# Elbow-driven forearm prosthesis, right arm

## Who needs it and why
- Adults with a right below-elbow amputation, fitted by a network of prosthetic clinics. Most do manual work.
- They want a working hand that never needs charging. Bending the elbow closes the hand.
- 300 arms a year, each made to the wearer's measure.

## What it must do
- Carry 2 kg on a handle in the closed fingers, and hold 1 kg in a pinch.
- Ask no more than 5 N m of the elbow.
- Leave the hand open while the elbow is within 40° of straight.
- Let the elbow bend to at least 95°.
- Let the clinic shift the elbow angle at which the hand grips by at least 30°.
- Work palm up, thumb up and palm down. The other hand sets this, and it must stay put under the 2 kg load.
- Work a touch screen with a fingertip.

## What it must fit
- Reference wearer: the stump ends 100 mm ahead of the elbow's axis and is about 65 mm across just below the elbow. The upper arm is 84 mm across.
- Hand no wider than 85 mm across the knuckles, to pass through work sleeves.
- Mass at most 600 g, without clothing.

## Surroundings
- Rain, sweat and daily washing. What touches the stump must come out for washing with a simple key.
- Materials on the skin to ISO 10993.

## Cost
- Parts and assembly at most €1,200 an arm at this volume, with no charge for a new size.

---

## What 5 N m at the elbow has to do

The elbow may spend its first 45° on reaching out. I let the next 65° close the hand, up to 110°. The effort is limited, so every millimetre of cord has to be paid for in force.

One cord per digit pulls 7 mm off the knuckle's axis when open, and further off as the finger closes. Closing a finger through 85° takes 15.2 mm of cord. The five cords lie side by side, 2.7 mm across, on a 25 mm drum round the elbow's pivot. They wind up 13.85 mm × 1.134 rad = 15.7 mm. A 23 mm drum would wind only 14.6 mm and stop the fist about 3° short.

Load cases:
- **Tendon:** 5 N m / 13.85 mm = 361 N. A digit that touches alone takes all of it. Braided polyethylene cord bears about 700 N at its knot.
- **Handle:** 20 N × 39 mm / 7 mm = 111 N of cord, or 1.5 N m at the elbow before friction.
- **Wrist:** 20 N × 101 mm = 2.0 N m of bending, and 20 N × 41 mm = 0.8 N m of twist from a load at the hand's edge.

## Where the cords go, and what folds the fingers

| Choice | Taken | Alternative | Why it loses |
|---|---|---|---|
| Finger's middle joint | a link drives it from the knuckle | the cord bends both joints | 92° more at a 7 mm lever adds 11 mm of cord; the drum grows to 44 mm, wider than the 30 mm eye round the pivot |
| Sharing the pull | five separate cords | balance levers | a pinch gets three fifths of the 361 N, and only after the two idle fingers have closed |
| Crossing the wrist | through its axis | outside it, at 26 mm | half a turn shifts the cord by 82 mm |
| Large pieces | printed to measure | moulded | four moulds at an assumed €8,000 each cost €107 an arm in the first year, and fit one size |

The cost limit settles the last row. It also makes me use one knuckle plate, ten times, in all five digits.

## A finger that folds on one cord

Two 1.5 mm steel plates stand in the hand, 3.0 mm apart on a spacer. The first segment straddles them on a 3 mm pin. A 2.5 mm link between the plates crosses from the gripping side of the knuckle to the back of the middle joint, and turns that joint 92° while the knuckle turns 85°.

A torsion spring opens each digit with about 17 N mm. Its coil is 3.3 mm long. Beside the fingers, four of them would take the hand from 76 to 89 mm, past the limit, so each lies in a groove inside its segment.

Index and middle finger close slightly toward each other and land on the thumb. Their tips are conductive silicone; pins, plates and a fine wire join them to a steel strip that touches the wearer's skin through a socket insert.

## A thumb and a wrist that turn without pulling

The thumb must oppose two fingers for a pinch and stand aside for a fist, so its base swivels through 85°. Its cord runs down the swivel's centre, and the setting leaves its length alone.

The wrist ring turns 180° on a 31.8 mm spigot. A 210 N wave spring draws it onto an acetal washer. The joint opens only at 210 N × 24.5 mm = 5.1 N m, against the 2.0 needed. With friction of 0.2 it slips at 210 N × (22 + 18 mm) × 0.2 = 1.7 N m, against 0.8. Lugs stop both joints before the cords twist up.

## One hinge beside the elbow

A second hinge would add an ear and a stud, and both axes would have to be lined up on each wearer. I check whether one is enough. The tendon runs 3.4 mm from the middle of a plastic bush of 8 mm bore and 12 mm length. The cuff's push, 5 N m / 82 mm = 61 N, lies 51 mm beside it. Added at their worst they make 422 N and 4.34 N m. The bush's edge sees 422 / (8 × 12) + 6 × 4,340 / (8 × 12²) = 27 MPa, against some 80 that filled-nylon bushes are rated for at rest; their wear in slow swings is to be tested.

The forearm's ear is 4.6 mm thick there. A steel bush through it lets the screw tighten steel on steel. Two buttresses on the ear stop the elbow; the straight-arm one takes 5 N m / 17.5 mm = 286 N.

From the wrist the tendon first crosses the hollow forearm freely. Then one PTFE tube leads it between shell and socket to the drum, with bends of 30 mm radius. Straightening the arm frees 11 mm of tendon; a weak elastic cord draws this slack into the forearm, so that the tendon stays on its drum.

## Pieces and processes

| Pieces | Material | Process | What it asks of the shape |
|---|---|---|---|
| Forearm, hand, thumb base, finger segments and cores, wrist ring, arch, adjuster lid | PA12 | powder printing, paint | 2 to 2.4 mm shells; pin holes reamed |
| Socket, liner cap | PA12 | powder printing, tumbled | unpainted on the skin; round brim |
| Knuckle guides | PA12 | powder printing | left white; bores reamed |
| Plates, links, retainers, shims, strips | stainless 304 | laser | flat; pin holes reamed |
| Ear bush, elbow stud | stainless 303 | turning | bush cut to the measured ear |
| Cord guides | acetal | turning | rounded mouth |
| Friction washer | acetal | laser | flat ring |
| Adjuster slides | aluminium 6061-T6 | sawing, milling, anodising | 5 mm square bar |
| Return springs | stainless 301 | wire bending | toe bears on a plate, leg hooks in |
| Fingertips, palm pad | silicone | moulding, the pad in a printed mould | stretched or snapped on |
| Cuff, strap, padding | fabric, foam | cutting, sewing | flat strips |

Cords, fine wires, pins, spacers, screws, rivets, washers, inserts, wave springs, PTFE tubes, ceramic eyelet and ring, contact plug, elbow bush, buckle and hook-and-loop tape are bought.

## Setting the grip, and putting it together

Each cord ends on a slide in the upper-arm strut, drawn by an M2.5 screw. One turn moves 0.45 mm, or 1.9° of elbow. From its first setting a slide can let out 9.5 mm, which is 39°.

1. Build the digits, each on its pinned plates.
2. Retain the thumb in the palm from inside.
3. Feed the tendon's tube into the forearm through the wrist bore, screw bush and stud to the ear, and fit the wrist ring.
4. Slide the fingers into the hand's back, draw the cords through, and close the palm with three screws.
5. Fit the arch, tie and trim the cords, and close the lid.
6. Slide in the socket and drive its three screws.

The clinic reaches the cords' knots under the lid. The wearer takes out only the socket.

## Check against the brief

The model that follows has neither the thicker ear nor the cords' spring named below; both hold up its release.

- **300 a year, made to measure:** met by the choice of processes; a new size needs no mould for the large pieces.
- **2 kg on a handle:** to be tested. It holds only with the elbow bent, because a straight arm opens the hand. The brief asks for that, so the clinic must teach the wearer to set a load down before straightening the arm.
- **1 kg pinch:** to be tested; I estimate 12 N or more at the tips.
- **5 N m:** the effort is to be tested; the sums above use it as the limit for closing the hand. Holding up the 2 kg with the forearm level asks 20 N × 283 mm = 5.7 N m by itself; whether the limit includes that is a question for the buyer. The ear's strength is missed: its root may reach about 35 MPa on the straight-arm stop, against some 42 across the print layers. A break there parts the forearm from the cuff, so the root must be thickened to see 21 MPa at most, half the strength, and is tested first. That widens the elbow; how far drum, strut and tendon then move outward has to be worked out.
- **Open within 40° of straight:** met, 45°.
- **Bend to 95°:** met only with the thumb aside and the hand empty: about 103°, with the brim brushing the upper arm from 100°. The stop stands at 110°, but index and middle finger end on the thumb's root after 12.0 mm of cord and 2 mm of slack, and 14.0 mm / 13.85 mm is 58° past the first 45°. The other digits then stop at about 80° instead of 85°, so the slack of those two cords has to be worked out again, together with the pinch. Missed with the thumb opposed: as first set, the pinch shuts at about 67° and stops the elbow there. One preloaded spring must let all five slides give together, by 13.85 mm × 0.489 rad = 6.8 mm for the empty pinch, and by up to 13.85 mm × 0.873 rad = 12.1 mm for an object so thick that it stops the digits at 45°. The strut must grow to hold this spring, whose force has to be worked out within the 361 N and may weaken the pinch.
- **Grip angle shifted by 30°:** met for the pinch, 39°. A full fist already needs nearly all 110°, so with the pinch set near 90°, thumb, index and middle finger no longer close fully in a fist. Shifting the fist by 30° too would take a 47 mm drum and leave 201 N of pull; is the pinch enough for the buyer?
- **Three hand attitudes:** met, 180°. **Holding them under load:** to be tested, by the friction above.
- **Touch screen:** to be tested.
- **Reference wearer:** met; the socket's inside ends 100 mm from the axis and is about 64 mm across at the brim, and the padding leaves 84 mm.
- **85 mm across the knuckles:** met, 76 mm.
- **600 g:** to be weighed. The pieces add up to about 500 g, which leaves 100 for the thicker ear and the cords' spring.
- **Washing:** met; the socket comes out with one key. Its screws have locking patches, which wear with daily use, so the clinic has to renew them. **Rain and sweat:** to be tested; all steel is stainless, but the aluminium slides and rivets and the tinned contact plug need watching.
- **ISO 10993:** to be tested.
- **€1,200:** not costed; parts and assembly have to be priced for 300 a year before release. **No charge for a new size:** open until that price includes the pad's mould. The pad follows the palm, so a lasting mould would fit one shape only. Each new shape gets a mould printed with the arm: two 4 mm skins over the pad's 41 × 48 mm take 16 cm³ of powder, against 27 for the palm itself. The arm's price has to bear it.

One more weakness stays until the cords can give. The cords have no spring in them, so what stops the digits stops the elbow. An object held against the thumb can't be raised further by bending it.

design.py (build123d, millimetres) builds the pieces and their assembly, and ends with product, the parts list, where each made piece names the folder of its shop programs. Its other words: bodies: what moves as one, the first standing still; joins: how the copies of a body hold; joints: a tree, each at 0 in the pose drawn; stops: copies that meet at the end of a range; loops: pins that close a linkage; couples: gears, screws, belts and cables; springs: their two ends; cables: drawn only; order: each copy with the way it comes from, and how far; show: about six seconds of the product at work; stands: false if it is held, hung or bolted down; mounted: what a wall, door or bench holds; set: formed after fitting; carries: the load of its use; yearly: how many are made in a year; spec: the ratings, loads, sizes and flows of such a product; tools: tool points with their payload. Part 1 of 3:

FILE: design.py
"""Body-powered forearm prosthesis, right side: bending the elbow winds up a tendon and closes the hand.

The arm's frame: X along the forearm toward the elbow, from the hand's wrist face; Y toward the thumb; Z out of the palm.
A digit's frame: X from the knuckle to the middle joint, Y toward its gripping side, Z along its pins.
"""
import functools
import itertools
import math
from collections import namedtuple

from build123d import *


AXIS_HEIGHT = 34.2
FIT = 0.1  # a side, round what is pushed into a printed pocket
TIGHT, STEEL_TIGHT, FREE = 0.03, 0.02, 0.03  # reamers under a pin's size in polyamide and in steel, and over it
SLIP = 0.05  # off a shaft, for a push fit by hand
LEAD_IN = 0.4

# Forearm. Rows: x, y from, y to, z from, z to, fullness above, fullness below, depth of furrows
FOREARM = [(22, -26, 26, -26, 26, 2, 2, 0), (40, -26.3, 27.4, -26.1, 27.4, 2, 2, 0), (65, -27.4, 29.1, -26.9, 29.1, 2, 2, 0),
           (110, -30, 32.3, -28.7, 32.3, 2, 2, 0), (140, -33.6, 34.6, -30.9, 34.6, 2, 2, 0), (165, -37.6, 36.4, -33.8, 36.4, 2, 2, 0),
           (185, -38.6, 37.5, -35.6, 37.5, 2, 2, 0), (222, -38.9, 38.5, -38, 38.5, 2, 2, 0)]
FOREARM_WALL = 2
# Where the shell ends: x, and angle from the palm side toward the little finger. It runs out into the elbow's ear on the
# little-finger side, and is cut low in front, so that the upper arm only brushes it at the fullest bend
RIM = [(160, 200), (163, 225), (168, 250), (170, 270), (166, 288), (154, 308), (144, 330), (141, 347), (141, 0), (141.5, 12), (145.5, 23),
       (153.5, 33), (156.5, 43), (158.5, 54), (162.5, 66), (172, 76.5), (186, 81), (203, 82), (212, 88), (216, 101.5), (212, 116), (203, 123),
       (190, 126), (176, 133), (166, 146), (161, 163), (160, 180)]
SLOT_FROM, SLOT_TO, SLOT_WIDE, SLOT_ANGLE = 44, 130, 9, 14  # the window on the socket
WRIST_EDGE = 0.7
SOCKET_SCREWS = [(150.5, 40), (148, 197), (138, 325)]  # x and angle; the third keeps the socket from rocking on the other two
# The socket follows the wearer's limb: x, and how far it lies inside the forearm's skin
SOCKET = [(101, 21), (102.5, 16.5), (106, 11), (112, 6.6), (120, 4.1), (130, 3), (140, 2.6)]
SOCKET_WALL, BRIM_R = 2, 0.9
SOCKET_PROUD = [(0, 2), (60, 2), (120, 2.5), (180, 5.5), (260, 5.5), (320, 2), (360, 2)]  # angle, and how far the brim stands out of the shell
SOCKET_SWELL, SOCKET_INSERT, INSERT_HEAD = 3, (4, 3, 4.8), (6, 0.8)  # the wall swells gently, so that the inserts' heads lie flush
SPOT_FACE, INSERT_SEAT = 0.4, -2  # under a socket screw's head, and from there to the insert
PIVOT_WINDOW = 12  # leaves the elbow's bone free, and the socket clear of the pivot
STRIP_T, STRIP_EYE, STRIP_WIDE, STRIP_LONG, BLADE = 0.5, 7, 4, 43, (2.8, 7)  # the contact strip, with a DIN 46244 blade 2.8 x 0.5
PLUG = (3.8, 1.8, 6, 13)  # its receptacle: width, height, length on the blade, whole length
LINER_D, LINER_BORE, LINER_WALL, LINER_BEND_R = 4, 3, 1.5, 30  # the tendon's way between shell and socket
LINER_BENDS, LINER_LAST_BEND, LINER_TO, MOUTHPIECE = [(95, 23.2), (147, 29.3)], 184.5, 192.5, 16  # x and distance from the axis
CAP_SOCKET, CAP_LIP, CAP_FLARE = 2.5, 2.5, 3  # the liner's cap: its depth over the tube's end, its lip and the lip's radius
CAP_SCREW, CAP_BOSS = (5.8, -0.4), (5.4, 9)  # its screw's place beside the liner; the boss's diameter and length
FLUTE_ANGLE, FLUTE_DEPTH, FLUTE_WIDTH = 118, 4.6, 14
TAKE_UP_RING, TAKE_UP_EYE, TAKE_UP_EYES = (2.9, 0.9), (2.2, 1.1), [(70, -25.8), (45, -24)]  # radii of rings; x and distance from the axis

# Wrist
RING_FROM, RING_TO, RING_D_HAND, RING_D_ARM = 0.6, 21, 48.6, 52
FLUTES, FLUTE_R = 24, 0.9
RING_WALL, HUB_POCKET = 2.8, (20.5, 23.6, 8)  # the pockets' radii and depth
SPIGOT_D, HUB_TO, CORD_BORE = 32, 34, 10
WRIST_WASHER = (49, 40, 1)  # outside, bore, thickness
WRIST_WAVE = (39.6, 33.2, 1.5, 2.9)  # a wave spring of three nested turns: outside, bore, thickness, working height
SHIM_T = 0.5  # keeps the wave washers' crests off the polyamide
SPIGOT_TO = HUB_TO + SHIM_T + WRIST_WAVE[3]
RETAINER_T, WRIST_SCREW_R, WRIST_SCREW_LONG = 1.5, 11.5, 13
PEG_D, PEG_LONG, PEG_TIP = 5, 6, 2.5  # three pegs on the spigot centre the free washers and clock the retainer
PEG_R = (SPIGOT_D - PEG_D) / 2 - 0.6
WRIST_RANGE, LUG_ANGLE, WRIST_LUG_R = (0, 180), 24, 19  # from palm up, through thumb up, to palm down
TONGUE = (13, 31, 14)  # the ring's tongue in the hand: long, wide, thick
TONGUE_POCKET = (7.5, 8, 1, 12)  # in each of its edges, behind the screws: the floor from the axis, width, the centres of its ends
GUIDE_LONG, GUIDE_FLANGE, GUIDE_LIP, GUIDE_BORE, GUIDE_PRESS = 6, 13, 2, 5, 0.08
GUIDE_MOUTH, GUIDE_FLARE = 8, 6  # the trumpet's radius and depth; the thumb's cord presses on it with 23 MPa in the hardest pinch
GUIDE_SEAT = SPIGOT_TO - GUIDE_LIP - 2 * FIT

# Hand
HAND = [(-82, -40.5, 34.8, -26.4, 4.4, 5, 3.6, 1.9), (-68, -40.6, 35, -27.3, 5.4, 5, 3.6, 1.9), (-58, -39.7, 34.9, -27.5, 6.8, 4.6, 3.3, 1.8),
        (-48, -37.9, 34.5, -27, 9, 3.8, 3, 1.3), (-35, -33.6, 32.7, -25.8, 13.4, 3, 2.6, 0.3), (-20, -27.8, 27.6, -24.3, 19.6, 2.2, 2.2, 0),
        (-8, -24.4, 24.4, -23.7, 23, 2, 2, 0), (0, -23.8, 23.8, -23.8, 23.8, 2, 2, 0)]
FURROWS = [(-29, 10), (0, 9), (29, 10)]  # between the tendon ridges: angle from the middle of the back, width
HAND_WALL, ROOM_FROM = 2.4, -52
SEAM_Z, SEAM_ROLL, SEAM_LINE = -6.5, 4.5, 0.6
FRONT_X, FRONT_SKEW, FRONT_R = -68.6, 4.5, 2.6
BACK_LIP_X, BACK_LIP_SKEW = -74.8, 2.5
HAND_SCREWS = [(-7.5, -11, -TONGUE[2] / 2), (-7.5, 11, -TONGUE[2] / 2), (-58.5, -3.2, -14)]  # x, y, top of the insert
HAND_GRIP, HAND_INSERT = 16.5, 4  # from under the head to the insert
PAD = [(-17.6, 9.4, 6), (-46.2, 1.4, 6), (-45, -22, 7.6), (-46.3, -29.6, 3.4), (-19.2, -20, 3), (14, -14, -30)]  # corners, seen along the pad's normal
PAD_ROLL, PAD_SUNK, PAD_PROUD = 35, 1, 0.5
PAD_STUDS, STUD_D, STUD_BARB = [(-19, 6), (-23, -15), (-44, -1), (-44, -23)], 3, 0.7

# Digits
Tip = namedtuple("Tip", "lean straight bend reach root waist bulb dome")  # lean at the middle joint, lengths, fixed bend, radii
Segment = namedtuple("Segment", "length barrel wide cheek waist crank crank_angle access discs")
FINGER_TIP = Tip(13, 9.5, 28, 12, 7.6, 7.1, 7, 9)
MIDDLE_TIP = Tip(13, 11.5, 28, 15.5, 7.8, 7.1, 7.2, 9)
LITTLE_TIP = Tip(13, 7, 28, 9.5, 7.6, 6.9, 7, 9)
THUMB_TIP = Tip(8, 12, 17, 16, 7.2, 6.8, 7.5, 10.5)
FINGER = Segment(39, 11, 17, 5.9, 13.6, 4.8, -146, 1, ())
LITTLE = Segment(34, 10.5, 17, 5.8, 13, 4.8, -146, 1, (-1,))
THUMB = Segment(38, 12, 20, 6.6, 15, 6, -138, -1, (-1, 1))
BARREL_EDGE, WINDOW, WINDOW_BEVEL = 2, 8.7, 0.7
DISC_RIM, DISC_PROUD = 1.4, 0.3  # the round faces on the outer barrels' sides
TIP_FROM, TIP_WALL, TIP_STRETCH = 9.5, 1.8, 0.2
TIP_RIB = (10.5, 1, 0.7)  # along the tip, radius, height
CORE_FROM, CORE_PINS, CORE_TAIL = 7.2, (12.2, 15.8), (18, 2.5)
# Knuckles: x, y, z, fan, lift, roll. Index and middle finger close toward each other, so that the thumb meets both and can't wedge between them.
KNUCKLES = [(-80.7, 26, -11.1, -1.5, -4.5, -5), (-81.1, 6.3, -12.6, -0.5, -3, 1), (-79, -13.2, -12.7, 0.5, -7, 0), (-77.7, -32.2, -11.3, 2.5, -1.5, 0)]
THUMB_AT, THUMB_ANGLES = (-47, 16, 37.5), (16, 62.5, 163)
KNUCKLE_TRAVEL = 85
PLATE_T, PLATE_GAP, SIDE_PLAY = 1.5, 3, 0.25
FRAME_HALF = PLATE_GAP / 2 + PLATE_T
FORK_HALF = FRAME_HALF + SIDE_PLAY
PLATE_R, PLATE_DROP, HORN = 10.3, 0.5, (-10.4, 10, 1)
RELIEF_R, RELIEF_FROM, RELIEF_TO, STOP_R = 4, -85, 31, 8  # the segment's stop runs in the plates' relief
TAIL_ANGLE, TAIL_HALF, TAIL_SHORT, TAIL_PINS = 170, 5, 19.5, [(16, -2.6), (19.4, 2.6)]
TAIL_EYE = TAIL_HALF - TAIL_PINS[1][1]
TAIL_LONG = TAIL_PINS[1][0] + TAIL_EYE
PLATE_WINDOWS = [(-4, -5, 5), (-8.5, 0.8, 5)]  # lightening holes: x, y, diameter
CORD_PIN, CORD_PIN_D = (-9, 6.2), 3
SPACER = (6, 3.2, PLATE_GAP)  # on the cord pin: the knuckle plates are pressed home against it, and the cord runs over it
LINK_R, LINK_ANGLE, LINK_T, LINK_EYE, LINK_WIDE, LINK_BLEND = 5.1, 120, 2.5, 2.1, 2.6, 1.5
LUG_R = 2.3  # round the link's pin, on the outer plates
KNUCKLE_PIN, MIDDLE_PIN, TAIL_PIN, SMALL_PIN = 3, 2.5, 2.5, 2  # diameters of ISO 2338
THUMB_PIN_LONG = 12  # the thumb's plates are pinned right across its spigot
PUNCH_HOLE = 1.5  # an anvil in it stops the link's pin flush, a punch drives the pin out again
FORK_END, CORD_Y, CORD_LIP, CORD_WAY = 10.6, 3.4, 4, 1.5  # the cord lies, without sliding, on a rounded lip at the end of the fork
BLOCK = (-23, -7.6, -4.5, 13.2, 9)  # knuckle guide: x from, x to, y from, y to, width
BLOCK_KEEL = (-27, -11, 7, 4)  # hooks under a ledge in the hand's back: x from, x to, width, depth
BLOCK_NOTCH = (-18.5, -15.5, 11.6)  # for the palm's rib: x from, x to, floor
CORD_TURN_R = 8  # where the palm turns a cord and its liner toward the wrist
SLEEVE_Y, SLEEVE_TO, SLEEVE = 9.7, -11.6, (2, 1.3, 13)  # a cord's liner: outside, bore, straight length
TOUCH_WIRE = (-17.8, 7.2, 1.25)  # where a black tip's fine wire ends on a knuckle plate
# The return spring gives 17 N mm open and 38 closed, which is 1140 MPa, 60% of the wire's strength
WIRE, COIL_R, COIL_PITCH, COIL_ANGLE, COIL_Z, PRELOAD = 0.7, 7, 0.74, 1260, 3.65, 68
SPRING_BEND, SPRING_TOE, SPRING_ARM, SPRING_LEG, SPRING_HUB = 1.1, 0.9, 0.3, 2.6, 5.8
LEG_SLOT, LEG_SLOT_FROM, GROOVE_ROOT = 1.1, 2.6, 0.5  # the slot in the hub that the spring's leg hooks into; the groove's corners
SPRING_PARK = 7.5  # from the coil's start back to the ledge on which its arm is parked, in degrees
COIL_TOP = COIL_Z + COIL_PITCH * COIL_ANGLE / 360
TOE = Vector(COIL_R - 2 * SPRING_BEND - SPRING_ARM, -SPRING_BEND - SPRING_ARM, COIL_Z - SPRING_BEND - SPRING_TOE)
LEG_TIP = Vector(COIL_R - SPRING_BEND - SPRING_LEG, SPRING_ARM + SPRING_BEND, COIL_TOP)  # X through the coil's end
COIL_START = RELIEF_TO + math.degrees(math.atan2(-TOE.Y, TOE.X) - math.asin(WIRE / 2 / math.hypot(TOE.X, TOE.Y)))

# Thumb base and its mound. Rows along the swivel axis: height, across from and to, back, front, fullness
SWIVEL_DROP, SWIVEL_RANGE = 14.5, (-85, 0)  # on its stop at 0 the thumb faces index and middle finger
THUMB_BASE = [(0, -13.4, 13.4, -13.4, 13.4, 2, 2, 0), (5, -12.6, 12.6, -14.6, 14.4, 2.3, 2.3, 0), (11, -11.4, 11.4, -15.6, 14.8, 2.9, 2.9, 0), (22, -10, 10, -14.4, 13.8, 3.4, 3.4, 0)]
BASE_TOP, BASE_SLOPE, BASE_NOTCH = 12.2, 25, (8, 12.6, 1.8)  # the slot in front of the plates: its ends and its floor
MOUND = [(-27, -12, 5, -20, 10, 2, 2, 0), (-22, -14, 10, -25, 12.5, 2, 2, 0), (-17.5, -14.5, 12.2, -26.5, 12.6, 2, 2, 0), (-13, -14.2, 12.8, -25, 12, 2, 2, 0),
         (-8.5, -13.8, 13, -21.8, 11.9, 2, 2, 0), (-4, -13.6, 13.3, -17.8, 12.6, 2, 2, 0), (0, -13.5, 13.5, -14, 13.5, 2, 2, 0)]
MOUND_BLEND = 4
THUMB_SPIGOT_D, THUMB_SEAT, THUMB_SCREW_R = 15, 6.7, 5.2
THUMB_WAVE = (18.6, 15.3, 1, 1.75)  # a wave spring of four nested turns; two of them lie in each other
THUMB_SPIGOT = THUMB_SEAT + SHIM_T + THUMB_WAVE[2] + THUMB_WAVE[3]
THUMB_LUG_R, WELL = 10.5, (0, 2.8, -22)
THUMB_RETAINER_T, THUMB_SCREW_HOLE = 2, 2.4
EYELET_BORE, EYELET_NECK, EYELET_FLANGE = 1.5, (6, 3.7), (7, 1.5)  # diameters and lengths
EYELET_R, EYELET_THROAT = 3.5, -0.5  # its bore is one arc from end to end, narrowest just under the flange
EYELET_TOP = EYELET_FLANGE[1] - THUMB_SPIGOT

# Elbow, arch and cuff. The arch's frame: X up the upper arm from the pivot, Y as the arm's, Z to the front
ELBOW_X, ELBOW_Z = 203, -7
ELBOW_DRAWN, ELBOW_MOST = 45, 110  # the hand stays open up to the drawn angle, and is a fist at the most
EAR_FACE, EAR_ANGLE, EAR_SPREAD = -41.4, 110, 62
EAR_SWELL = [(22, 0), (146, 0), (161, 3.6), (192, 7), (222, 7)]  # x, and how much the shell thickens outward toward the ear
EAR_PAD = [(22, 0), (148, 0), (170, 1.6), (192, 2.2), (222, 2.2)]  # and how much inward, where the ear's flat face leaves it thinnest
EAR_PAD_ANGLE, EAR_PAD_SPREAD = 90, 30
EAR_SEAT, EAR_BUSH_D, EAR_FLANGE = -35.6, 12, 1  # the steel bush in the ear
EAR_BORE, EAR_SINK = 5.5, 11.4  # for an ISO 10642 M5 screw
STUD_SEAT, STUD_FLANGE, CLAMP_D = -40.2, 1.5, 20  # bush and stud hold the ear between their flanges
EAR_BUSH_LONG = EAR_SEAT - STUD_SEAT
PIVOT_D, PIVOT_THREAD, PIVOT_PITCH = 8, 5, 0.8
ELBOW_PLAY, BUSH_D, BUSH_LONG, BUSH_FLANGE, BUSH_FLANGE_D = 0.1, 10, 12, 1, 15
PIVOT_LONG = BUSH_LONG + 2 * ELBOW_PLAY
PIVOT_HEAD = STUD_SEAT - STUD_FLANGE - PIVOT_LONG
EYE_IN = STUD_SEAT - STUD_FLANGE - ELBOW_PLAY
EYE_OUT = EYE_IN - BUSH_LONG + BUSH_FLANGE
STRUT_R, EYE_R, DRUM_D, DRUM_FROM, DRUM_TO = 12.5, 15, 25, -42.8, -46
# The keeper covers the drum, and is the buttress that stops the straight arm: a crown, a ramp toward the wrist, a fillet at its face's root
KEEPER_R, KEEPER_TO, KEEPER_TOP = (EYE_R + 0.4, 19.6), -86, -48
KEEPER_CROWN, KEEPER_RAMP, KEEPER_ROOT = 13, 26, 3
SHOULDER_RELIEF, DRUM_ROOT = 1.8, 0.8  # round the root of the arch's shoulder, which meets the keeper
STOP_SIDE, STOP_FROM, STOP_TO, STOP_TOP, STOP_LONG = 13.5, 5, 19, -50, 17  # the strut's edge meets a buttress on the ear at the fullest bend
CUFF_X, CUFF_Y, CUFF_R, CUFF_T, PADDING_T, CUFF_WIDE = 82, 3.5, 50, 2, 6, 36
CUFF_RIVETS = [(angle, x) for angle in (-44, 54) for x in (74.5, 84.5)]  # angle, place up the arm
RIVET_HOLE, CUFF_WASHER = 3.1, (9, 3.2, 0.8)  # ISO 7093
ARCH_T, BAND_FROM, BAND_TO, BAND_BACK, BAND_FRONT = 5, 68, 91, 114, 68
# The tension adjuster lies in a spine on the strut's outer face: for each cord a slide, which its own screw draws up
SPINE, SPINE_TOP = [(21, 0, 11), (41, -41, -27.6), (61, -12, 6), (94, -15, 3), (94, 15, 3), (61, 12, 6), (41, 41, -27.6)], -55
TRAY_THROAT, RIBS_FROM, TRAY_TO, TRAY_WALL, TRAY_FLOOR, TRAY_STEP = 40, 69, 93.5, 3.5, -49.6, 0.8  # a step in the floor ends the slides' travel
SLIDE, SLIDE_LONG, SLIDE_PITCH, SLIDE_PLAY, SLIDE_TRAVEL, SLIDE_SET = 5, 22, 6.5, 0.2, 12, 2.5
SLIDE_PIN, SLIDE_PIN_AT, SLIDE_FORK = 2.5, 2.8, (2, 5.5)  # the steel pin that the cord is tied round; the fork's width and depth
SLIDE_THREAD, SLIDE_LEAD, SLIDE_TAP, SLIDE_BORE = 2.5, 0.45, 7, 2.7  # the screw's hole is tapped at the top, and clear below
SLIDE_Y = TRAY_FLOOR - SLIDE_PLAY - SLIDE / 2
LANES = [SLIDE_PITCH * k for k in (2, -2, -1, 1, 0)]  # index, middle, ring, little finger, thumb
LID_T, LID_FROM, LID_LIP, LID_SCREWS, LID_BOSS = 1.2, 35, 100.3, [(68, -19.5), (68, 19.5)], 6
# The cord's line on the strut's inner face: a shallow furrow up to a bridge, then a slit up to the cuff, which drains the adjuster
SLIT_BRIDGE, SLIT_TO, SLIT_WIDE, FURROW_DEEP = (44, 47), 66, 1.6, 0.6
STRAP_WIDE, STRAP_T, STRAP_FROM, STRAP_BACK, TAB_TO = 25, 1, 72, 60, 242
BUCKLE_ANGLE, BUCKLE_HALF, BUCKLE_WIRE = 197, 10, 2.5
FOLD_R, FOLD_FLAT = 1.3, 1.5
CUFF_TURNS = [(CUFF_R - CUFF_T, 281), (35.5, 116)]  # inside radius and angle, or 0 and a straight length
PADDING_TURNS = [(radius - PADDING_T, angle) for radius, angle in CUFF_TURNS]
STRAP_TURNS = [(CUFF_R, BUCKLE_ANGLE - BUCKLE_HALF - STRAP_FROM), (0, FOLD_FLAT), (FOLD_R, -180), (0, FOLD_FLAT), (CUFF_R + STRAP_T + 2 * FOLD_R, -STRAP_BACK)]
TAB_TURNS = [(CUFF_R, TAB_TO - BUCKLE_ANGLE - BUCKLE_HALF), (0, FOLD_FLAT), (FOLD_R, -180), (0, FOLD_FLAT), (35, -32)]
CORD_D, TENDON_D = 1, 2.7  # the tendon is the five cords side by side
# How much longer than taut each cord is tied, with the arm as drawn. The thumb's is 2 shorter (1.5 to 3) than those of index and
# middle finger, so that it gets there first and they land on its pad.
CORD_SLACK = [2, 2, 0, 0, 0]  # index, middle, ring, little finger, thumb

LOW = (Align.CENTER, Align.CENTER, Align.MIN)
HIGH = (Align.CENTER, Align.CENTER, Align.MAX)


# ---------------------------------------------------------------- frames

def polar(r, angle):
    return Vector(r * math.cos(math.radians(angle)), r * math.sin(math.radians(angle)))


def digit_frame(x, y, z, fan, lift, roll=0):
    return Pos(x, y, z) * Rot(0, 0, 180 + fan) * Rot(0, -lift, 0) * Rot(roll + 90, 0, 0)


ALONG = Plane.YZ.location  # its Z is the forearm's axis
FINGER_FRAMES = [digit_frame(*k) for k in KNUCKLES]
THUMB_FRAME = digit_frame(*THUMB_AT, *THUMB_ANGLES)
TAIL = Rot(0, 0, TAIL_ANGLE)
BASE_IN_THUMB = Plane(polar(SWIVEL_DROP, TAIL_ANGLE), x_dir=polar(1, TAIL_ANGLE - 90), z_dir=polar(-1, TAIL_ANGLE)).location
SWIVEL = THUMB_FRAME * BASE_IN_THUMB  # Z up the swivel axis, X to the thumb's gripping side
UPRIGHT = Plane((0, 0, 0), x_dir=(0, 0, 1), z_dir=(1, 0, 0)).location  # stands rows up along Z
SEAM = Plane(Pos(0, 0, SEAM_Z) * Rot(SEAM_ROLL, 0, 0))
PAD_FRAME = Rot(PAD_ROLL, 0, 0)
ELBOW = Pos(ELBOW_X, 0, ELBOW_Z)
ARCH = ELBOW * Rot(0, -ELBOW_DRAWN, 0)
OUTWARD = Rot(90, 0, 0)  # its Z is -Y, out along the elbow's pivot
WRAP = Plane((CUFF_X, CUFF_Y, 0), x_dir=(0, -1, 0), z_dir=(-1, 0, 0)).location  # angles run from the strut round the front


# ---------------------------------------------------------------- shapes that several pieces use

def rod(d, start, end, at=Location()):
    """A cylinder along the Z of a frame."""
    return at * Pos(0, 0, min(start, end)) * Solid.make_cylinder(d / 2, abs(end - start))


def mouth(d, z, way, at=Location(), size=LEAD_IN):
    """The lead-in of a bore whose mouth at z looks along way."""
    return at * Solid.make_cone(d / 2 - size, d / 2 + 2 * size, 3 * size, Plane((0, 0, z - 2 * size * way), z_dir=(0, 0, way)))


def trumpet(bore, radius, start, end):
    """A bore along Z, narrowest at z = 0, whose wall is one arc of that radius from start to end."""
    wall = [Vector(bore / 2 + radius - math.sqrt(radius ** 2 - z ** 2), 0, z) for z in (start, (start + end) / 2, end)]
    sides = Wire.make_polygon([wall[2], (0, 0, end), (0, 0, start), wall[0]], close=False)
    return Solid.revolve(Face(Wire([Edge.make_three_point_arc(*wall), *sides.edges()])), 360, Axis.Z)


def slab(face, start, end, at=Location()):
    """An outline in XY, extruded between two heights of a frame."""
    return at * Pos(0, 0, start) * Solid.extrude(face, (0, 0, end - start))


def corners(*points):
    return Face(Wire.make_polygon([Vector(p) for p in points]))


def oblong(x0, x1, y0, y1):
    return corners((x0, y0), (x1, y0), (x1, y1), (x0, y1))


def sector(r0, r1, start, end):
    arcs = [Edge.make_three_point_arc(*(polar(r, a) for a in (start, (start + end) / 2, end))) for r in (r0, r1)]
    return Face(Wire([*arcs, *(Edge.make_line(polar(r0, a), polar(r1, a)) for a in (start, end))]))


def belt(*wheels):
    """The outline of a belt laid anticlockwise round circles (x, y, radius); a negative radius is a hollow."""
    runs, edges = [], []
    for (x0, y0, r0), (x1, y1, r1) in zip(wheels, wheels[1:] + wheels[:1]):
        out = math.degrees(math.atan2(y1 - y0, x1 - x0) - math.acos((r0 - r1) / math.hypot(x1 - x0, y1 - y0)))
        runs.append((Vector(x0, y0) + polar(r0, out), Vector(x1, y1) + polar(r1, out)))
    for (a, b), (c, _) in zip(runs, runs[1:] + runs[:1]):
        edges += [Edge.make_line(a, b), Edge.make_tangent_arc(b, b - a, c)]
    return Face(Wire(edges))


def row_at(rows, x):
    """The sizes at x, on curves that pass through the rows and never overshoot them."""
    rates = [[(v - u) / (b[0] - a[0]) for u, v in zip(a, b)] for a, b in zip(rows, rows[1:])]
    slopes = [rates[0], *([2 * p * q / (p + q) if p * q > 0 else 0 for p, q in zip(a, b)] for a, b in zip(rates, rates[1:])), rates[-1]]
    k = max([0, *(i for i, r in enumerate(rows[:-1]) if r[0] <= x)])
    h = rows[k + 1][0] - rows[k][0]
    t = (x - rows[k][0]) / h
    return [(1 + 2 * t) * (1 - t) ** 2 * a + t * (1 - t) ** 2 * h * p + t * t * (3 - 2 * t) * b + t * t * (t - 1) * h * q
            for a, b, p, q in zip(rows[k], rows[k + 1], slopes[k], slopes[k + 1])]


def on_skin(rows, x, angle, inset=0.0):
    """The point of a skin at x, at an angle from +Z toward -Y, set in by inset."""
    _, y0, y1, z0, z1, above, below, _ = row_at(rows, x)
    s, c = -math.sin(math.radians(angle)), math.cos(math.radians(angle))
    n = above if c > 0 else below
    full = (abs(s) ** n + abs(c) ** n) ** (-1 / n)
    return Vector(x, (y0 + y1) / 2 + ((y1 - y0) / 2 - inset) * full * s, (z0 + z1) / 2 + ((z1 - z0) / 2 - inset) * full * c)


def skin(rows, stations, dent=lambda x, angle: 0, points=24, start=180):
    """A smooth solid along X through sections at stations (x, inset)."""
    angles = [start + 360 * k / points for k in range(points)]
    return Solid.make_loft([Wire([Edge.make_spline([on_skin(rows, x, a, inset + dent(x, a % 360)) for a in angles], periodic=True,
                                                   parameters=list(range(points + 1)))]) for x, inset in stations])


def steps(start, end, count, inset=0.0):
    return [(start + (end - start) * k / count, inset) for k in range(count + 1)]


@functools.cache
def hand_skin(inset=0.0, start=HAND[0][0], end=0.0):
    def furrows(x, angle):
        return row_at(HAND, x)[7] * sum(math.exp(-((angle - 180 - a) / w) ** 2) for a, w in FURROWS)
    return skin(HAND, steps(start, end, 10, inset), furrows, 48)


def tip_section(tip, s):
    """The plane across a fingertip's spine, which has one fixed bend, at a length s from its rim."""
    def heading(u):
        return tip.bend * (1 - math.cos(math.pi * min(u / (2 * tip.straight), 1))) / 2
    centre = sum((polar(s / 20, heading(s * (k + 0.5) / 20)) for k in range(20)), Vector(TIP_FROM, 0))
    return Plane(centre, x_dir=polar(1, heading(s) - 90) + Vector(0, 0, 0.3), z_dir=polar(1, heading(s)))


def tip_body(tip, inset=0.0):
    """A fingertip along X: round sections, closed by a dome."""
    bulb_at = tip.straight + tip.reach
    girth = [(0, tip.root), (tip.straight, tip.waist), (bulb_at - 2, tip.bulb), (bulb_at, tip.bulb)]
    rings = [(s, row_at(girth, s)[1] - inset) for s, _ in steps(0, bulb_at, round(bulb_at / 3))]
    rings += [(bulb_at + polar(tip.dome - inset, a).Y, polar(tip.bulb - inset, a).X) for a in (20, 40, 61, 84)]
    return Solid.make_loft([Wire.make_circle(r, tip_section(tip, s)) for s, r in rings])


def ribbed_body(tip, inset):
    along, radius, high = TIP_RIB
    return tip_body(tip, inset) + tip_section(tip, along).location * Rot(0, 0, 40) * Solid.make_torus(tip.waist - inset + high - radius, radius)


def band(turns, thickness, width):
    """A strip that starts along X with its underside on z = 0; a positive angle curls it up."""
    here, heading, edges = Vector(0, 0), 0, [Edge.make_line((0, 0), (0, thickness))]
    for radius, amount in turns:
        sides = [here, here + polar(thickness, heading + 90)]
        if radius:
            centre = here + polar(radius + thickness if amount > 0 else -radius, heading + 90)
            ways = [[centre + (p - centre).rotate(Axis.Z, amount * k) for k in (0, 0.5, 1)] for p in sides]
            edges += [Edge.make_three_point_arc(*w) for w in ways]
            here, heading = ways[0][2], heading + amount
        else:
            edges += [Edge.make_line(p, p + polar(amount, heading)) for p in sides]
            here = here + polar(amount, heading)
    return slab(Face(Wire([*edges, Edge.make_line(here, here + polar(thickness, heading + 90))])), -width / 2, width / 2, OUTWARD)


# ---------------------------------------------------------------- digits

def link_ends(segment):
    return polar(LINK_R, LINK_ANGLE), Vector(segment.length, 0) + polar(segment.crank, segment.crank_angle)


def link_length(segment):
    a, b = link_ends(segment)
    return (b - a).length


def middle_angle(segment, knuckle):
    """How far the four-bar bends the middle joint at that knuckle angle."""
    way = polar(LINK_R, LINK_ANGLE - knuckle) - Vector(segment.length, 0)
    spread = math.acos((way.length ** 2 + segment.crank ** 2 - link_length(segment) ** 2) / (2 * way.length * segment.crank))
    return math.degrees(math.atan2(way.Y, way.X) + spread) - 360 - segment.crank_angle


TAIL_HOLES = [Vector(p).rotate(Axis.Z, TAIL_ANGLE) for p in TAIL_PINS]
KNUCKLE_PLATE_HOLES = [(Vector(0, 0), KNUCKLE_PIN + FREE), (polar(LINK_R, LINK_ANGLE), SMALL_PIN - STEEL_TIGHT),
                       (Vector(CORD_PIN), CORD_PIN_D - STEEL_TIGHT), *((p, TAIL_PIN - STEEL_TIGHT) for p in TAIL_HOLES)]


def outer_plate_holes(segment, tip):
    return [(Vector(0, 0), MIDDLE_PIN + FREE), (polar(segment.crank, segment.crank_angle - tip.lean), SMALL_PIN + FREE),
            *((Vector(x, 0), SMALL_PIN - STEEL_TIGHT) for x in CORE_PINS)]


def link_holes(segment):
    """The outer pin is tight in the link and runs in both outer plates, so that pressing it in can't close them on the link."""
    return [(Vector(0, 0), SMALL_PIN + FREE), (Vector(link_length(segment), 0), SMALL_PIN - STEEL_TIGHT)]


def make_knuckle_plate():
    tail = [Vector(u, v).rotate(Axis.Z, TAIL_ANGLE) for u, v in ((13.6, -TAIL_HALF - 0.6), (TAIL_SHORT - 1, 1 - TAIL_HALF), TAIL_PINS[1], (10.2, TAIL_HALF + 1.5))]
    with BuildPart() as plate:
        with BuildSketch():
            add(belt((0, -PLATE_DROP, PLATE_R), HORN, *((p.X, p.Y, r) for p, r in zip(tail, (-0.6, 1, TAIL_EYE, -1.5)))))
            add(sector(RELIEF_R, PLATE_R + 2, RELIEF_FROM, RELIEF_TO), mode=Mode.SUBTRACT)  # its ends stop the knuckle and seat the spring
        extrude(amount=PLATE_T)
        add([rod(d, 0, PLATE_T, Pos(x, y)) for x, y, d in PLATE_WINDOWS], mode=Mode.SUBTRACT)
        add([rod(d, 0, PLATE_T, Pos(p)) for p, d in KNUCKLE_PLATE_HOLES], mode=Mode.SUBTRACT)
    return plate.part


def outer_plate(segment, tip):
    lug, (end, half) = polar(segment.crank, segment.crank_angle - tip.lean), CORE_TAIL
    with BuildPart() as plate:
        with BuildSketch():
            add(belt((lug.X, lug.Y, LUG_R), (CORE_FROM - 1, -half - 4, -4), (end - 1, 1 - half, 1), (end - 1, half - 1, 1),
                     (TIP_FROM + 0.5, half + 0.5, -0.5), (TIP_FROM - 0.6, 6.3, 0.6), (0, 0, 3.5)))
        extrude(amount=PLATE_T)
        add([rod(d, 0, PLATE_T, Pos(p)) for p, d in outer_plate_holes(segment, tip)], mode=Mode.SUBTRACT)
    return plate.part


def make_outer_plate():
    return outer_plate(FINGER, FINGER_TIP)


def make_thumb_plate():
    return outer_plate(THUMB, THUMB_TIP)


def link(segment):
    """Crosses from the gripping side of the knuckle to the back of the middle joint. Its shank runs to the back of the outer eye,
    which leaves the cord 1.4 all round the middle pin, in a fist too"""
    length, side = link_length(segment), LINK_WIDE / 2 + LINK_BLEND
    with BuildPart() as bar:
        with BuildSketch():
            add(belt((0, 0, LINK_EYE), (LINK_EYE + 0.4, -side, -LINK_BLEND), (length, 0, LINK_EYE),
                     (length - LINK_EYE - 1, LINK_WIDE - LINK_EYE + LINK_BLEND, -LINK_BLEND), (LINK_EYE + 0.4, side, -LINK_BLEND)))
        extrude(amount=LINK_T)
        add([rod(d, 0, LINK_T, Pos(p)) for p, d in link_holes(segment)], mode=Mode.SUBTRACT)
    return bar.part


def make_finger_link():
    return link(FINGER)


def make_little_link():
    return link(LITTLE)


def make_thumb_link():
    return link(THUMB)


def first_segment(s):
    hollow = 14  # the sweep from the barrel into the gripping face
    sweep_x = math.sqrt((s.barrel + hollow + 0.1) ** 2 - (s.cheek + hollow) ** 2)
    waist = [(x, -back, grip, -half, half, 3, 3, 0) for x, back, grip, half in (
        (-13, s.barrel + 12, s.barrel + 12, s.wide / 2 + 4), (2, s.barrel + 6, s.barrel + 6, s.wide / 2 + 1.6),
        (12, s.barrel + 0.8, s.cheek + 3, s.wide / 2 - 0.4), (21, s.cheek + 3.2, s.cheek + 0.9, s.waist / 2),
        (s.length - 5, s.cheek + 2, s.cheek + 1.5, s.waist / 2 + 0.3), (s.length, s.cheek + 1.8, s.cheek + 1.6, s.waist / 2 + 0.1),
        (s.length + 8, s.cheek + 1, s.cheek + 1, s.waist / 2 - 2.2))]
    crank = link_ends(s)[1]
    floor, roof = crank.Y - LINK_EYE - 0.4, CORD_Y + CORD_D / 2
    stop_to, groove = RELIEF_TO - KNUCKLE_TRAVEL, COIL_TOP + WIRE / 2 + FIT
    with BuildPart() as segment:
        extrude(belt((0, 0, s.barrel), (s.length, 0, s.cheek), (sweep_x, s.cheek + hollow, -hollow)), amount=s.wide / 2, both=True)
        fillet(segment.edges().filter_by(Plane.XY), BARREL_EDGE)
        add(skin(waist, steps(waist[0][0], waist[-1][0], 12), start=90), mode=Mode.INTERSECT)
        for side in s.discs:
            add(rod(2 * (s.barrel - DISC_RIM), 0, side * (s.wide / 2 + DISC_PROUD)))
        with BuildSketch():  # the forks at both ends, with the stop left standing in the knuckle's
            Circle(PLATE_R + FIT)
            add(corners((0, 0), (FORK_END, 0), (FORK_END, 15), (-15, 15), (-15, -15), polar(15, RELIEF_FROM)))
            add(sector(STOP_R, 14, RELIEF_FROM, stop_to), mode=Mode.SUBTRACT)
            add(oblong(s.length - WINDOW, s.length + 10, -12, 12))
        extrude(amount=FORK_HALF, both=True, mode=Mode.SUBTRACT)
        bevel = Pos(s.length - WINDOW, s.cheek - WINDOW_BEVEL) * corners((1, -1), (1, 3), (-3, 3))
        extrude(bevel, amount=FORK_HALF, both=True, mode=Mode.SUBTRACT)
        add(slab(sector(RELIEF_R + 0.4, STOP_R + 1, RELIEF_FROM, stop_to), -FORK_HALF - 1, 0.3 - PLATE_GAP / 2))  # deeper, where the spring needn't pass
        tunnel = corners((7, floor), (s.length, floor), (s.length, 2.6), (FORK_END + 8, 2.6), (7, 4.6))
        extrude(tunnel, amount=LINK_T / 2 + 0.4, both=True, mode=Mode.SUBTRACT)  # for the link
        with BuildSketch() as way:  # the cord's groove, from the lip to the middle pin, on which its eye sits
            add(corners((8, 0), (s.length, 0), (s.length, 2.8), (FORK_END + CORD_LIP + 1, roof), (FORK_END, roof), (FORK_END, 15), (8, 15)))
            fillet(way.vertices().sort_by_distance((FORK_END, roof, 0))[0], CORD_LIP)
        extrude(amount=CORD_WAY / 2, both=True, mode=Mode.SUBTRACT)
        channel = rod(2 * STOP_R, 0, groove) - rod(2 * SPRING_HUB, 0, groove)  # the spring's groove leaves a finger 1.8 of its cheek
        add(channel.fillet(GROOVE_ROOT, channel.edges().group_by(Axis.Z)[-1]), mode=Mode.SUBTRACT)
        # The spring is wound in the open fork and parked on this recess's end, from which the knuckle plate lifts it
        add(slab(sector(RELIEF_R, COIL_R, stop_to - 15, COIL_START - SPRING_PARK), 0, COIL_Z + WIRE), mode=Mode.SUBTRACT)
        flank = LEG_TIP.Y - WIRE / 2
        add(slab(oblong(LEG_SLOT_FROM, COIL_R, flank, flank + LEG_SLOT), 0, groove, Rot(0, 0, COIL_START + COIL_ANGLE)), mode=Mode.SUBTRACT)
        add([rod(KNUCKLE_PIN - TIGHT, -12, 12), rod(MIDDLE_PIN - TIGHT, -12, 12, Pos(s.length, 0))], mode=Mode.SUBTRACT)
        add([rod(SMALL_PIN + 0.3, 0, 12 * s.access, Pos(crank)), mouth(SMALL_PIN + 0.3, FORK_HALF * s.access, -s.access, Pos(crank))],
            mode=Mode.SUBTRACT)  # the link's pin goes in here
        add(rod(PUNCH_HOLE, -12, 12, Pos(crank)), mode=Mode.SUBTRACT)
    return segment.part


def make_finger_segment():
    return first_segment(FINGER)


def make_little_segment():
    return first_segment(LITTLE)


def make_thumb_segment():
    return first_segment(THUMB)


def core(tip):
    """An outer segment: its rib keeps the stretched tip on."""
    end, half = CORE_TAIL[0] + 2 * FIT, CORE_TAIL[1] + FIT
    slit = corners((0, -half), (end, -half), (end, half), (TIP_FROM + 0.6, half), (TIP_FROM + FIT, half + 0.5), (TIP_FROM + FIT, 9), (0, 9))
    with BuildPart() as part:
        add(ribbed_body(tip, TIP_WALL))
        with Locations(Plane.YZ.offset(CORE_FROM)):
            Cone(tip.root - 2.1, tip.root - 0.8, TIP_FROM - CORE_FROM, align=LOW)
        add([slab(slit, side * (PLATE_GAP / 2 - FIT / 2), side * (FRAME_HALF + FIT)) for side in (-1, 1)], mode=Mode.SUBTRACT)
        add([rod(SMALL_PIN, -9, 9, Pos(x, 0)) for x in CORE_PINS], mode=Mode.SUBTRACT)
    return part.part


def make_finger_core():
    return core(FINGER_TIP)


def make_middle_core():
    return core(MIDDLE_TIP)


def make_little_core():
    return core(LITTLE_TIP)


def make_thumb_core():
    return core(THUMB_TIP)


def cap(tip):
    with BuildPart() as part:
        add(tip_body(tip))
        add(ribbed_body(tip, TIP_WALL + TIP_STRETCH), mode=Mode.SUBTRACT)
    return part.part


def make_finger_tip():
    return cap(FINGER_TIP)


def make_middle_tip():
    return cap(MIDDLE_TIP)


def make_little_tip():
    return cap(LITTLE_TIP)


def make_thumb_tip():
    return cap(THUMB_TIP)


def make_return_spring():
    """Torsion spring in the barrel's cheek: its toe bears on a knuckle plate, its leg is bent inward and hooks 2.4 into the segment's hub.
    Closing winds it tighter, and draws the leg further in."""
    knee, heel = TOE + Vector(0, 0, SPRING_TOE), Vector(TOE.X + SPRING_BEND, TOE.Y, COIL_Z)
    last, elbow, root, tip = (Vector(x, y, COIL_TOP).rotate(Axis.Z, COIL_ANGLE)
                              for x, y in ((COIL_R, 0), (COIL_R, SPRING_ARM), (COIL_R - SPRING_BEND, LEG_TIP.Y), (LEG_TIP.X, LEG_TIP.Y)))
    with BuildPart() as spring:
        with BuildLine() as wire:
            Line(TOE, knee)
            TangentArc(knee, heel, tangent=(0, 0, 1))
            arm = Line(heel, heel + Vector(SPRING_ARM, 0))
            turn = TangentArc(arm @ 1, (COIL_R, -SPRING_ARM, COIL_Z), tangent=(1, 0, 0))
            Line(turn @ 1, (COIL_R, 0, COIL_Z))
            Spline([polar(COIL_R, a) + Vector(0, 0, COIL_Z + COIL_PITCH * a / 360) for a in range(0, COIL_ANGLE + 1, 15)],
                   tangents=[(0, 1, 0), polar(1, COIL_ANGLE + 90)], tangent_scalars=(1, 1))
            Line(last, elbow)
            TangentArc(elbow, root, tangent=elbow - last)
            Line(root, tip)
        with BuildSketch(Plane(TOE)):
            Circle(WIRE / 2)
        sweep(path=wire.wire())
    return spring.part


def plate_pocket():
    """The room for a knuckle plate's tail and horn, in the tail's frame."""
    half, end = TAIL_HALF + FIT, TAIL_LONG + FIT
    return corners((0, -9.9), (13.2, -9.5), (13.2, -half - 0.6), (13.8, -half), (TAIL_SHORT + 0.2, -half), (end, 1), (end, half - 1), (end - 1, half), (0, half))


def block_body(grow=0.0, behind=0.0, front=BLOCK[1]):
    x0, _, y0, y1, wide = BLOCK
    half = wide / 2 + grow
    section = belt((y0 - grow + 0.6, 0.6 - half, 0.6), (y1 - 2.4, 2.4 - wide / 2, 2.4 + grow), (y1 - 2.4, wide / 2 - 2.4, 2.4 + grow), (y0 - grow + 0.6, half - 0.6, 0.6))
    return slab(section, x0 - behind, front, ALONG)


def block_keel(grow=0.0, front=BLOCK_KEEL[1]):
    x0, _, wide, deep = BLOCK_KEEL
    return slab(oblong(x0 - 3 * grow, front, BLOCK[2] - deep - grow, BLOCK[2] + grow), -wide / 2 - grow, wide / 2 + grow)


def block_notch(play=0.0):
    x0, x1, floor = BLOCK_NOTCH
    return slab(oblong(x0 + play, x1 - play, floor + play, floor + 4), -6, 6)


def make_knuckle_guide():
    """The white block that holds a finger's two plates and leads its cord. It slides into the hand's back, and the palm locks it."""
    with BuildPart() as block:
        add(block_body())
        fillet(block.faces().sort_by(Axis.X)[-1].edges(), 0.5)
        add(block_keel())
        chamfer(block.faces().sort_by(Axis.X)[0].edges(), LEAD_IN)
        add(block_notch(), mode=Mode.SUBTRACT)
        add(rod(2 * FINGER.barrel + 1.2, -6, 6), mode=Mode.SUBTRACT)
        add([slab(plate_pocket(), side * (PLATE_GAP / 2 - FIT / 2), side * (FRAME_HALF + FIT), TAIL) for side in (-1, 1)], mode=Mode.SUBTRACT)
        extrude(oblong(SLEEVE_TO + 0.4, 0, 0, 11.4), amount=FRAME_HALF + FIT, both=True, mode=Mode.SUBTRACT)  # the hood over the cord
        add(rod(SPACER[0] + 6 * FIT, -FRAME_HALF - FIT, FRAME_HALF + FIT, Pos(CORD_PIN)), mode=Mode.SUBTRACT)
        add(rod(SLEEVE[0] - TIGHT, BLOCK[0], SLEEVE_TO + 1, Pos(0, SLEEVE_Y) * ALONG), mode=Mode.SUBTRACT)
        add([rod(TAIL_PIN, -6, 6, Pos(p)) for p in TAIL_HOLES], mode=Mode.SUBTRACT)
        add(rod(1, -6, 0.2, Pos(TOUCH_WIRE) * ALONG), mode=Mode.SUBTRACT)
    return block.part


def make_thumb_base():
    thumb = BASE_IN_THUMB.inverse()
    with BuildPart() as base:
        add(UPRIGHT * skin(THUMB_BASE, steps(0, THUMB_BASE[-1][0], 5)))
        split(bisect_by=Plane(Pos(0, 0, BASE_TOP) * Rot(0, BASE_SLOPE, 0)), keep=Keep.BOTTOM)
        add(slab(belt((0, 0, THUMB.barrel + 0.5), (1.5, 18, 8)), -20, 20, thumb), mode=Mode.SUBTRACT)  # the cradle, open in front for the closed thumb
        Cylinder(THUMB_SPIGOT_D / 2 - FIT, THUMB_SPIGOT, align=HIGH)
        chamfer(base.faces().sort_by(Axis.Z)[0].edges(), LEAD_IN)
        add(slab(sector(6, THUMB_LUG_R, 180 - LUG_ANGLE / 2, 180 + LUG_ANGLE / 2), -2.5, 0))  # the swivel's stop
        add([slab(plate_pocket(), side * (PLATE_GAP / 2 - FIT / 2), side * (FRAME_HALF + FIT), thumb * TAIL) for side in (-1, 1)], mode=Mode.SUBTRACT)
        way = corners((-0.8, 12), (-0.8, EYELET_TOP - 0.5), (1.6, EYELET_TOP - 0.5), (5.2, -3.6), (9.4, 3), (9.4, 12))
        add(slab(way, -PLATE_GAP / 2, PLATE_GAP / 2, OUTWARD), mode=Mode.SUBTRACT)  # leads the cord to the swivel's centre
        add(slab(oblong(*BASE_NOTCH[:2], -FRAME_HALF - FIT, FRAME_HALF + FIT), BASE_NOTCH[2], BASE_TOP), mode=Mode.SUBTRACT)
        add(rod(EYELET_FLANGE[0] + 2 * FIT, -THUMB_SPIGOT, EYELET_TOP + FIT), mode=Mode.SUBTRACT)
        add([rod(TAIL_PIN, -9, 9, thumb * Pos(p)) for p in TAIL_HOLES], mode=Mode.SUBTRACT)
        add([mouth(TAIL_PIN, THUMB_SPIGOT_D / 2 + FIT, 1, thumb * Pos(p), 0.8) for p in TAIL_HOLES], mode=Mode.SUBTRACT)
        add([rod(1.7, -THUMB_SPIGOT, 0.2, Pos(0, side * THUMB_SCREW_R)) for side in (-1, 1)], mode=Mode.SUBTRACT)
    return base.part


def make_thumb_retainer():
    with BuildPart() as disc:
        Cylinder(THUMB_WAVE[0] / 2, THUMB_RETAINER_T, align=LOW)
        Hole(EYELET_NECK[0] / 2 + FIT)
        with Locations((0, -THUMB_SCREW_R), (0, THUMB_SCREW_R)):
            Hole(THUMB_SCREW_HOLE / 2)
    return disc.part


# ---------------------------------------------------------------- hand

def across(x, skew):
    """A plane across the hand that looks toward the wrist."""
    return Plane((x, 0, 0), z_dir=polar(1, skew))


def pad_prism(grow=0.0):
    return slab(belt(*((x, y, r + grow) for x, y, r in PAD)), -4, 40)


@functools.cache
def pad_studs():
    """Each stud's place in the pad's frame, where it leaves the inside of the palm's wall."""
    room = PAD_FRAME.inverse() * hand_room()
    return [Pos(room.find_intersection_points(Axis((x, y, 50), (0, 0, -1)))[0][0]) for x, y in PAD_STUDS]


def hand_room():
    return hand_skin(HAND_WALL, ROOM_FROM, 1)


def cord_turn(frame, before=0.5, after=1.0):
    """A finger cord's bend from its guide toward the wrist, with a straight before and after it, and the frame whose XY it lies in."""
    place = frame * Pos(SLEEVE_TO - SLEEVE[2], SLEEVE_Y) * OUTWARD
    goal = (place.inverse() * Pos(-TONGUE[0] - GUIDE_LIP, 0)).position
    angle = math.degrees(math.atan2(goal.Y, -goal.X - 2))
    end = polar(2 * CORD_TURN_R * math.sin(math.radians(abs(angle) / 2)), 180 - angle / 2)
    return Wire([Edge.make_line((before, 0), (0, 0)), Edge.make_tangent_arc((0, 0), (-1, 0), end), Edge.make_line(end, end + polar(after, 180 - angle))]), place

def make_hand_back():
    with BuildPart() as back:
        add(hand_skin())
        split(bisect_by=across(BACK_LIP_X, BACK_LIP_SKEW))
        add(hand_room(), mode=Mode.SUBTRACT)
        split(bisect_by=SEAM, keep=Keep.BOTTOM)
        add(slab(oblong(-80, 2, -50, 50), -SEAM_LINE, 1, SEAM.location) - hand_skin(SEAM_LINE, end=3), mode=Mode.SUBTRACT)  # the seam's shadow line
        for x, y, z in HAND_SCREWS[:2]:  # bosses under the ring's tongue
            add(rod(8, -30, z, Pos(x, y)) & hand_skin(HAND_WALL / 2, -20))
        for frame, s in zip(FINGER_FRAMES, (FINGER, FINGER, FINGER, LITTLE)):
            add(slab(belt((0, 0, s.barrel + 0.7), (20, 0, 13), (-1, 20, s.barrel + 0.7)), -11, 11, frame), mode=Mode.SUBTRACT)
            add([frame * block_body(FIT, FIT), frame * block_keel(FIT, 0)], mode=Mode.SUBTRACT)
        for x, y, z in HAND_SCREWS:
            add(rod(3.5, z - HAND_INSERT - 1.5, z, Pos(x, y)), mode=Mode.SUBTRACT)
        x, y, z = HAND_SCREWS[2]
        add([rod(6 + 2 * FIT, z, 0, Pos(x, y)), mouth(6 + 2 * FIT, SEAM_Z - 0.3, 1, Pos(x, y))], mode=Mode.SUBTRACT)  # takes the palm's pilot
    return back.part


def make_palm():
    with BuildPart() as palm:
        add(hand_skin())
        split(bisect_by=across(FRONT_X, FRONT_SKEW))
        fillet(palm.faces().filter_by(GeomType.PLANE).sort_by(Axis.X)[0].edges(), FRONT_R)
        add(SWIVEL * UPRIGHT * skin(MOUND, steps(MOUND[0][0], 0, 9), start=90))
        fillet(palm.edges(Select.NEW), MOUND_BLEND)
        for frame in FINGER_FRAMES:  # a collar round each guide
            collar = block_body(1.5, -8, -9.6)
            add(frame * collar.fillet(1.2, collar.faces().sort_by(Axis.X)[-1].edges()))
        add(hand_room(), mode=Mode.SUBTRACT)
        split(bisect_by=SEAM, keep=Keep.TOP)
        for x, y, z in HAND_SCREWS[:2]:  # bosses on the ring's tongue
            add(rod(8, -z, 30, Pos(x, y)) & hand_skin(HAND_WALL / 2, -20))
        x, y, z = HAND_SCREWS[2]
        add(rod(6, z, 0, Pos(x, y)))  # pilot
        add([rod(STUD_D + 3, -1.8, 1.5, PAD_FRAME * stud) for stud in pad_studs()])
        add((PAD_FRAME * pad_prism(0.3)) - hand_skin(PAD_SUNK), mode=Mode.SUBTRACT)
        add([rod(STUD_D, -3, 6, PAD_FRAME * stud) + rod(STUD_D + 2, -5, -1.8, PAD_FRAME * stud) for stud in pad_studs()], mode=Mode.SUBTRACT)
        for frame, s, (*_, roll) in zip(FINGER_FRAMES, (FINGER, FINGER, FINGER, LITTLE), KNUCKLES):
            (turn, place), (run, _) = cord_turn(frame), cord_turn(frame, after=7)
            add(slab(Face(turn.offset_2d(SLEEVE[0] / 2 + 2)), -3, 2.5, place))  # carries the liner round its bend
            add([rod(2 * s.barrel + 1.4, -10.5, 10.5, frame), frame * (block_body(FIT, 1.9) - block_notch(SIDE_PLAY))], mode=Mode.SUBTRACT)
            if roll:  # lets the palm come straight down over a guide that leans
                half = BLOCK[4] / 2 + 2 * FIT
                add(slab(oblong(BLOCK[0] - 1.8, 0, -12, 0), -half, half, frame * Pos(0, BLOCK[3] - 2.4) * Rot(-roll, 0, 0)), mode=Mode.SUBTRACT)
            add(slab(Face(turn.offset_2d(SLEEVE[0] / 2 + FIT)), -1.2, 12, place), mode=Mode.SUBTRACT)
            add(slab(Face(run.offset_2d(CORD_WAY / 2)), -1.4, 12, place), mode=Mode.SUBTRACT)  # too narrow for the liner to creep into
        for frame in FINGER_FRAMES[:2]:
            add(slab(oblong(-32, BLOCK[0], -4, TOUCH_WIRE[1] + 0.6), -1, 1.8, frame), mode=Mode.SUBTRACT)  # the fine wire's way
        # The thumb's seat: bore, stop groove, and the room for its retainer
        add([rod(THUMB_SPIGOT_D + FIT, -THUMB_SEAT, 1, SWIVEL), mouth(THUMB_SPIGOT_D + FIT, 0, 1, SWIVEL)], mode=Mode.SUBTRACT)
        add(slab(sector(6, THUMB_LUG_R + 0.3, 180 + SWIVEL_RANGE[0] - LUG_ANGLE / 2, 180 + SWIVEL_RANGE[1] + LUG_ANGLE / 2), -2.8, 1, SWIVEL), mode=Mode.SUBTRACT)
        well = Face(Wire.make_circle(THUMB_WAVE[0] / 2 + 0.7, Plane.XY.offset(-THUMB_SEAT)))
        add(SWIVEL * Solid.extrude(well, WELL), mode=Mode.SUBTRACT)
        for x, y, z in HAND_SCREWS:
            add([rod(2.9, z, 30, Pos(x, y)), rod(5, z + HAND_GRIP, 30, Pos(x, y))], mode=Mode.SUBTRACT)
    return palm.part


def pad_barbs():
    barb = Pos(0, 0, -4) * Solid.make_cone(STUD_D / 2 - 0.3, STUD_D / 2 + STUD_BARB, 2.2) + rod(STUD_D, -1.8, 6)
    return [stud * barb for stud in pad_studs()]


def make_palm_pad():
    with BuildPart() as pad:
        add(pad_prism())
        add(PAD_FRAME.inverse() * hand_skin(PAD_SUNK), mode=Mode.SUBTRACT)
        add(pad_barbs())
        add(PAD_FRAME.inverse() * hand_skin(-PAD_PROUD), mode=Mode.INTERSECT)
    return pad.part


# ---------------------------------------------------------------- wrist

def make_wrist_ring():
    """The rotator, along Z: its tongue is screwed into the hand, its spigot turns in the forearm."""
    long, wide, thick = TONGUE
    pilot, spigot, washer = HAND[-1][2] - HAND_WALL - 0.3, SPIGOT_D / 2 - FIT, WRIST_WASHER[1] / 2 - FIT
    r0, r1 = RING_D_HAND / 2, RING_D_ARM / 2
    taper = math.degrees(math.atan2(r1 - r0, RING_TO - RING_FROM))
    with BuildPart() as ring:
        with BuildSketch(Plane.XZ):
            Polygon((0, -2), (9, -2), (9, RING_TO - 8), (13, RING_TO - 4), (r1 - RING_WALL, RING_TO - 4), (r0 - RING_WALL, 4), (pilot - 1.8, 3), (pilot - 1.8, -2),
                    (pilot - LEAD_IN, -2), (pilot, LEAD_IN - 2), (pilot, RING_FROM), (r0 - 0.5, RING_FROM), (r0, RING_FROM + 0.5), (r1, RING_TO - 0.5), (r1 - 0.5, RING_TO),
                    (washer, RING_TO), (washer, RING_TO + 0.8), (spigot, RING_TO + 0.8), (spigot, SPIGOT_TO - LEAD_IN), (spigot - LEAD_IN, SPIGOT_TO), (0, SPIGOT_TO), align=None)
        revolve(axis=Axis.Z)
        add([slab(sector(pilot - 3, pilot + 1, a - 28, a + 28), -3, RING_FROM) for a in (0, 180)], mode=Mode.SUBTRACT)  # lets the hand's halves over the pilot
        with BuildSketch(Plane.XY.offset(-long)):
            RectangleRounded(wide, thick, 2)
        extrude(amount=long + RING_TO - 3)
        chamfer(ring.faces().sort_by(Axis.Z)[0].edges(), LEAD_IN)
        floor, width, *ends = TONGUE_POCKET
        add([slab(belt(*((0, z, width / 2) for z in ends)), side * floor, side * wide / 2, ALONG) for side in (-1, 1)], mode=Mode.SUBTRACT)
        add([rod(2 * FLUTE_R, -2, RING_TO + 2, Rot(0, 0, 360 * k / FLUTES + 4) * Pos(r0 + 0.1, 0, RING_FROM) * Rot(0, taper, 0)) for k in range(FLUTES)], mode=Mode.SUBTRACT)
        add(slab(sector(spigot - 1, WRIST_LUG_R, -LUG_ANGLE / 2, LUG_ANGLE / 2), RING_TO, RING_TO + 4.5))  # stops the cords from twisting up
        add([rod(CORD_BORE, -long, SPIGOT_TO), rod(GUIDE_FLANGE + 4 * FIT, GUIDE_SEAT, SPIGOT_TO)], mode=Mode.SUBTRACT)
        add([slab(sector(8.5, spigot - 2.5, a + 24, a + 96), RING_TO + 1, SPIGOT_TO) for a in (0, 120, 240)], mode=Mode.SUBTRACT)  # lightening pockets
        with PolarLocations(PEG_R, 3, 60), Locations((0, 0, SPIGOT_TO + PEG_LONG - PEG_TIP)):
            Cylinder(PEG_D / 2, SPIGOT_TO + PEG_LONG - PEG_TIP - RING_TO, align=HIGH)
            Cone(PEG_D / 2, PEG_D / 4, PEG_TIP, align=LOW)
        add([rod(2.9, -thick, thick, Pos(y, 0, x) * OUTWARD) for x, y, _ in HAND_SCREWS[:2]], mode=Mode.SUBTRACT)
        add([rod(2.3, SPIGOT_TO - WRIST_SCREW_LONG, SPIGOT_TO, Pos(polar(WRIST_SCREW_R, a))) for a in (0, 120, 240)], mode=Mode.SUBTRACT)
    return ring.part


def flat_washer(outside, bore, thickness):
    with BuildPart() as washer:
        Cylinder(outside / 2, thickness, align=LOW)
        Hole(bore / 2)
    return washer.part


def make_friction_washer():
    return flat_washer(*WRIST_WASHER)


def make_wrist_shim():
    return flat_washer(WRIST_WAVE[0] + 0.4, SPIGOT_D + 2 * FIT, SHIM_T)


def make_thumb_shim():
    return flat_washer(THUMB_WAVE[0] + 0.4, THUMB_SPIGOT_D + 2 * FIT, SHIM_T)


def make_wrist_retainer():
    with BuildPart() as disc:
        Cylinder(WRIST_WAVE[0] / 2, RETAINER_T, align=LOW)
        Hole(GUIDE_FLANGE / 2 - 1)  # shuts the rear cord guide in
        with PolarLocations(WRIST_SCREW_R, 3):
            Hole(1.6)
        with PolarLocations(PEG_R, 3, 60):
            Hole(PEG_D / 2 + 2 * FIT)
    return disc.part


def make_cord_guide():
    """Gathers the cords on the wrist's axis; one at each end of the ring. The cords draw the front one onto its flange."""
    with BuildPart() as guide:
        Cylinder((CORD_BORE + GUIDE_PRESS) / 2, GUIDE_LONG, align=HIGH)
        chamfer(guide.edges().sort_by(Axis.Z)[0], LEAD_IN)
        Cylinder(GUIDE_FLANGE / 2, GUIDE_LIP, align=LOW)
        Hole(GUIDE_BORE / 2)
        add(Pos(0, 0, GUIDE_LIP - GUIDE_FLARE) * trumpet(GUIDE_BORE, GUIDE_MOUTH, 0, GUIDE_FLARE), mode=Mode.SUBTRACT)
    return guide.part


# ---------------------------------------------------------------- forearm

TENDON_Y = (DRUM_FROM + DRUM_TO) / 2
TENDON_R = (DRUM_D + TENDON_D) / 2
LINER_OUT = Vector(0, TENDON_Y, ELBOW_Z - TENDON_R)
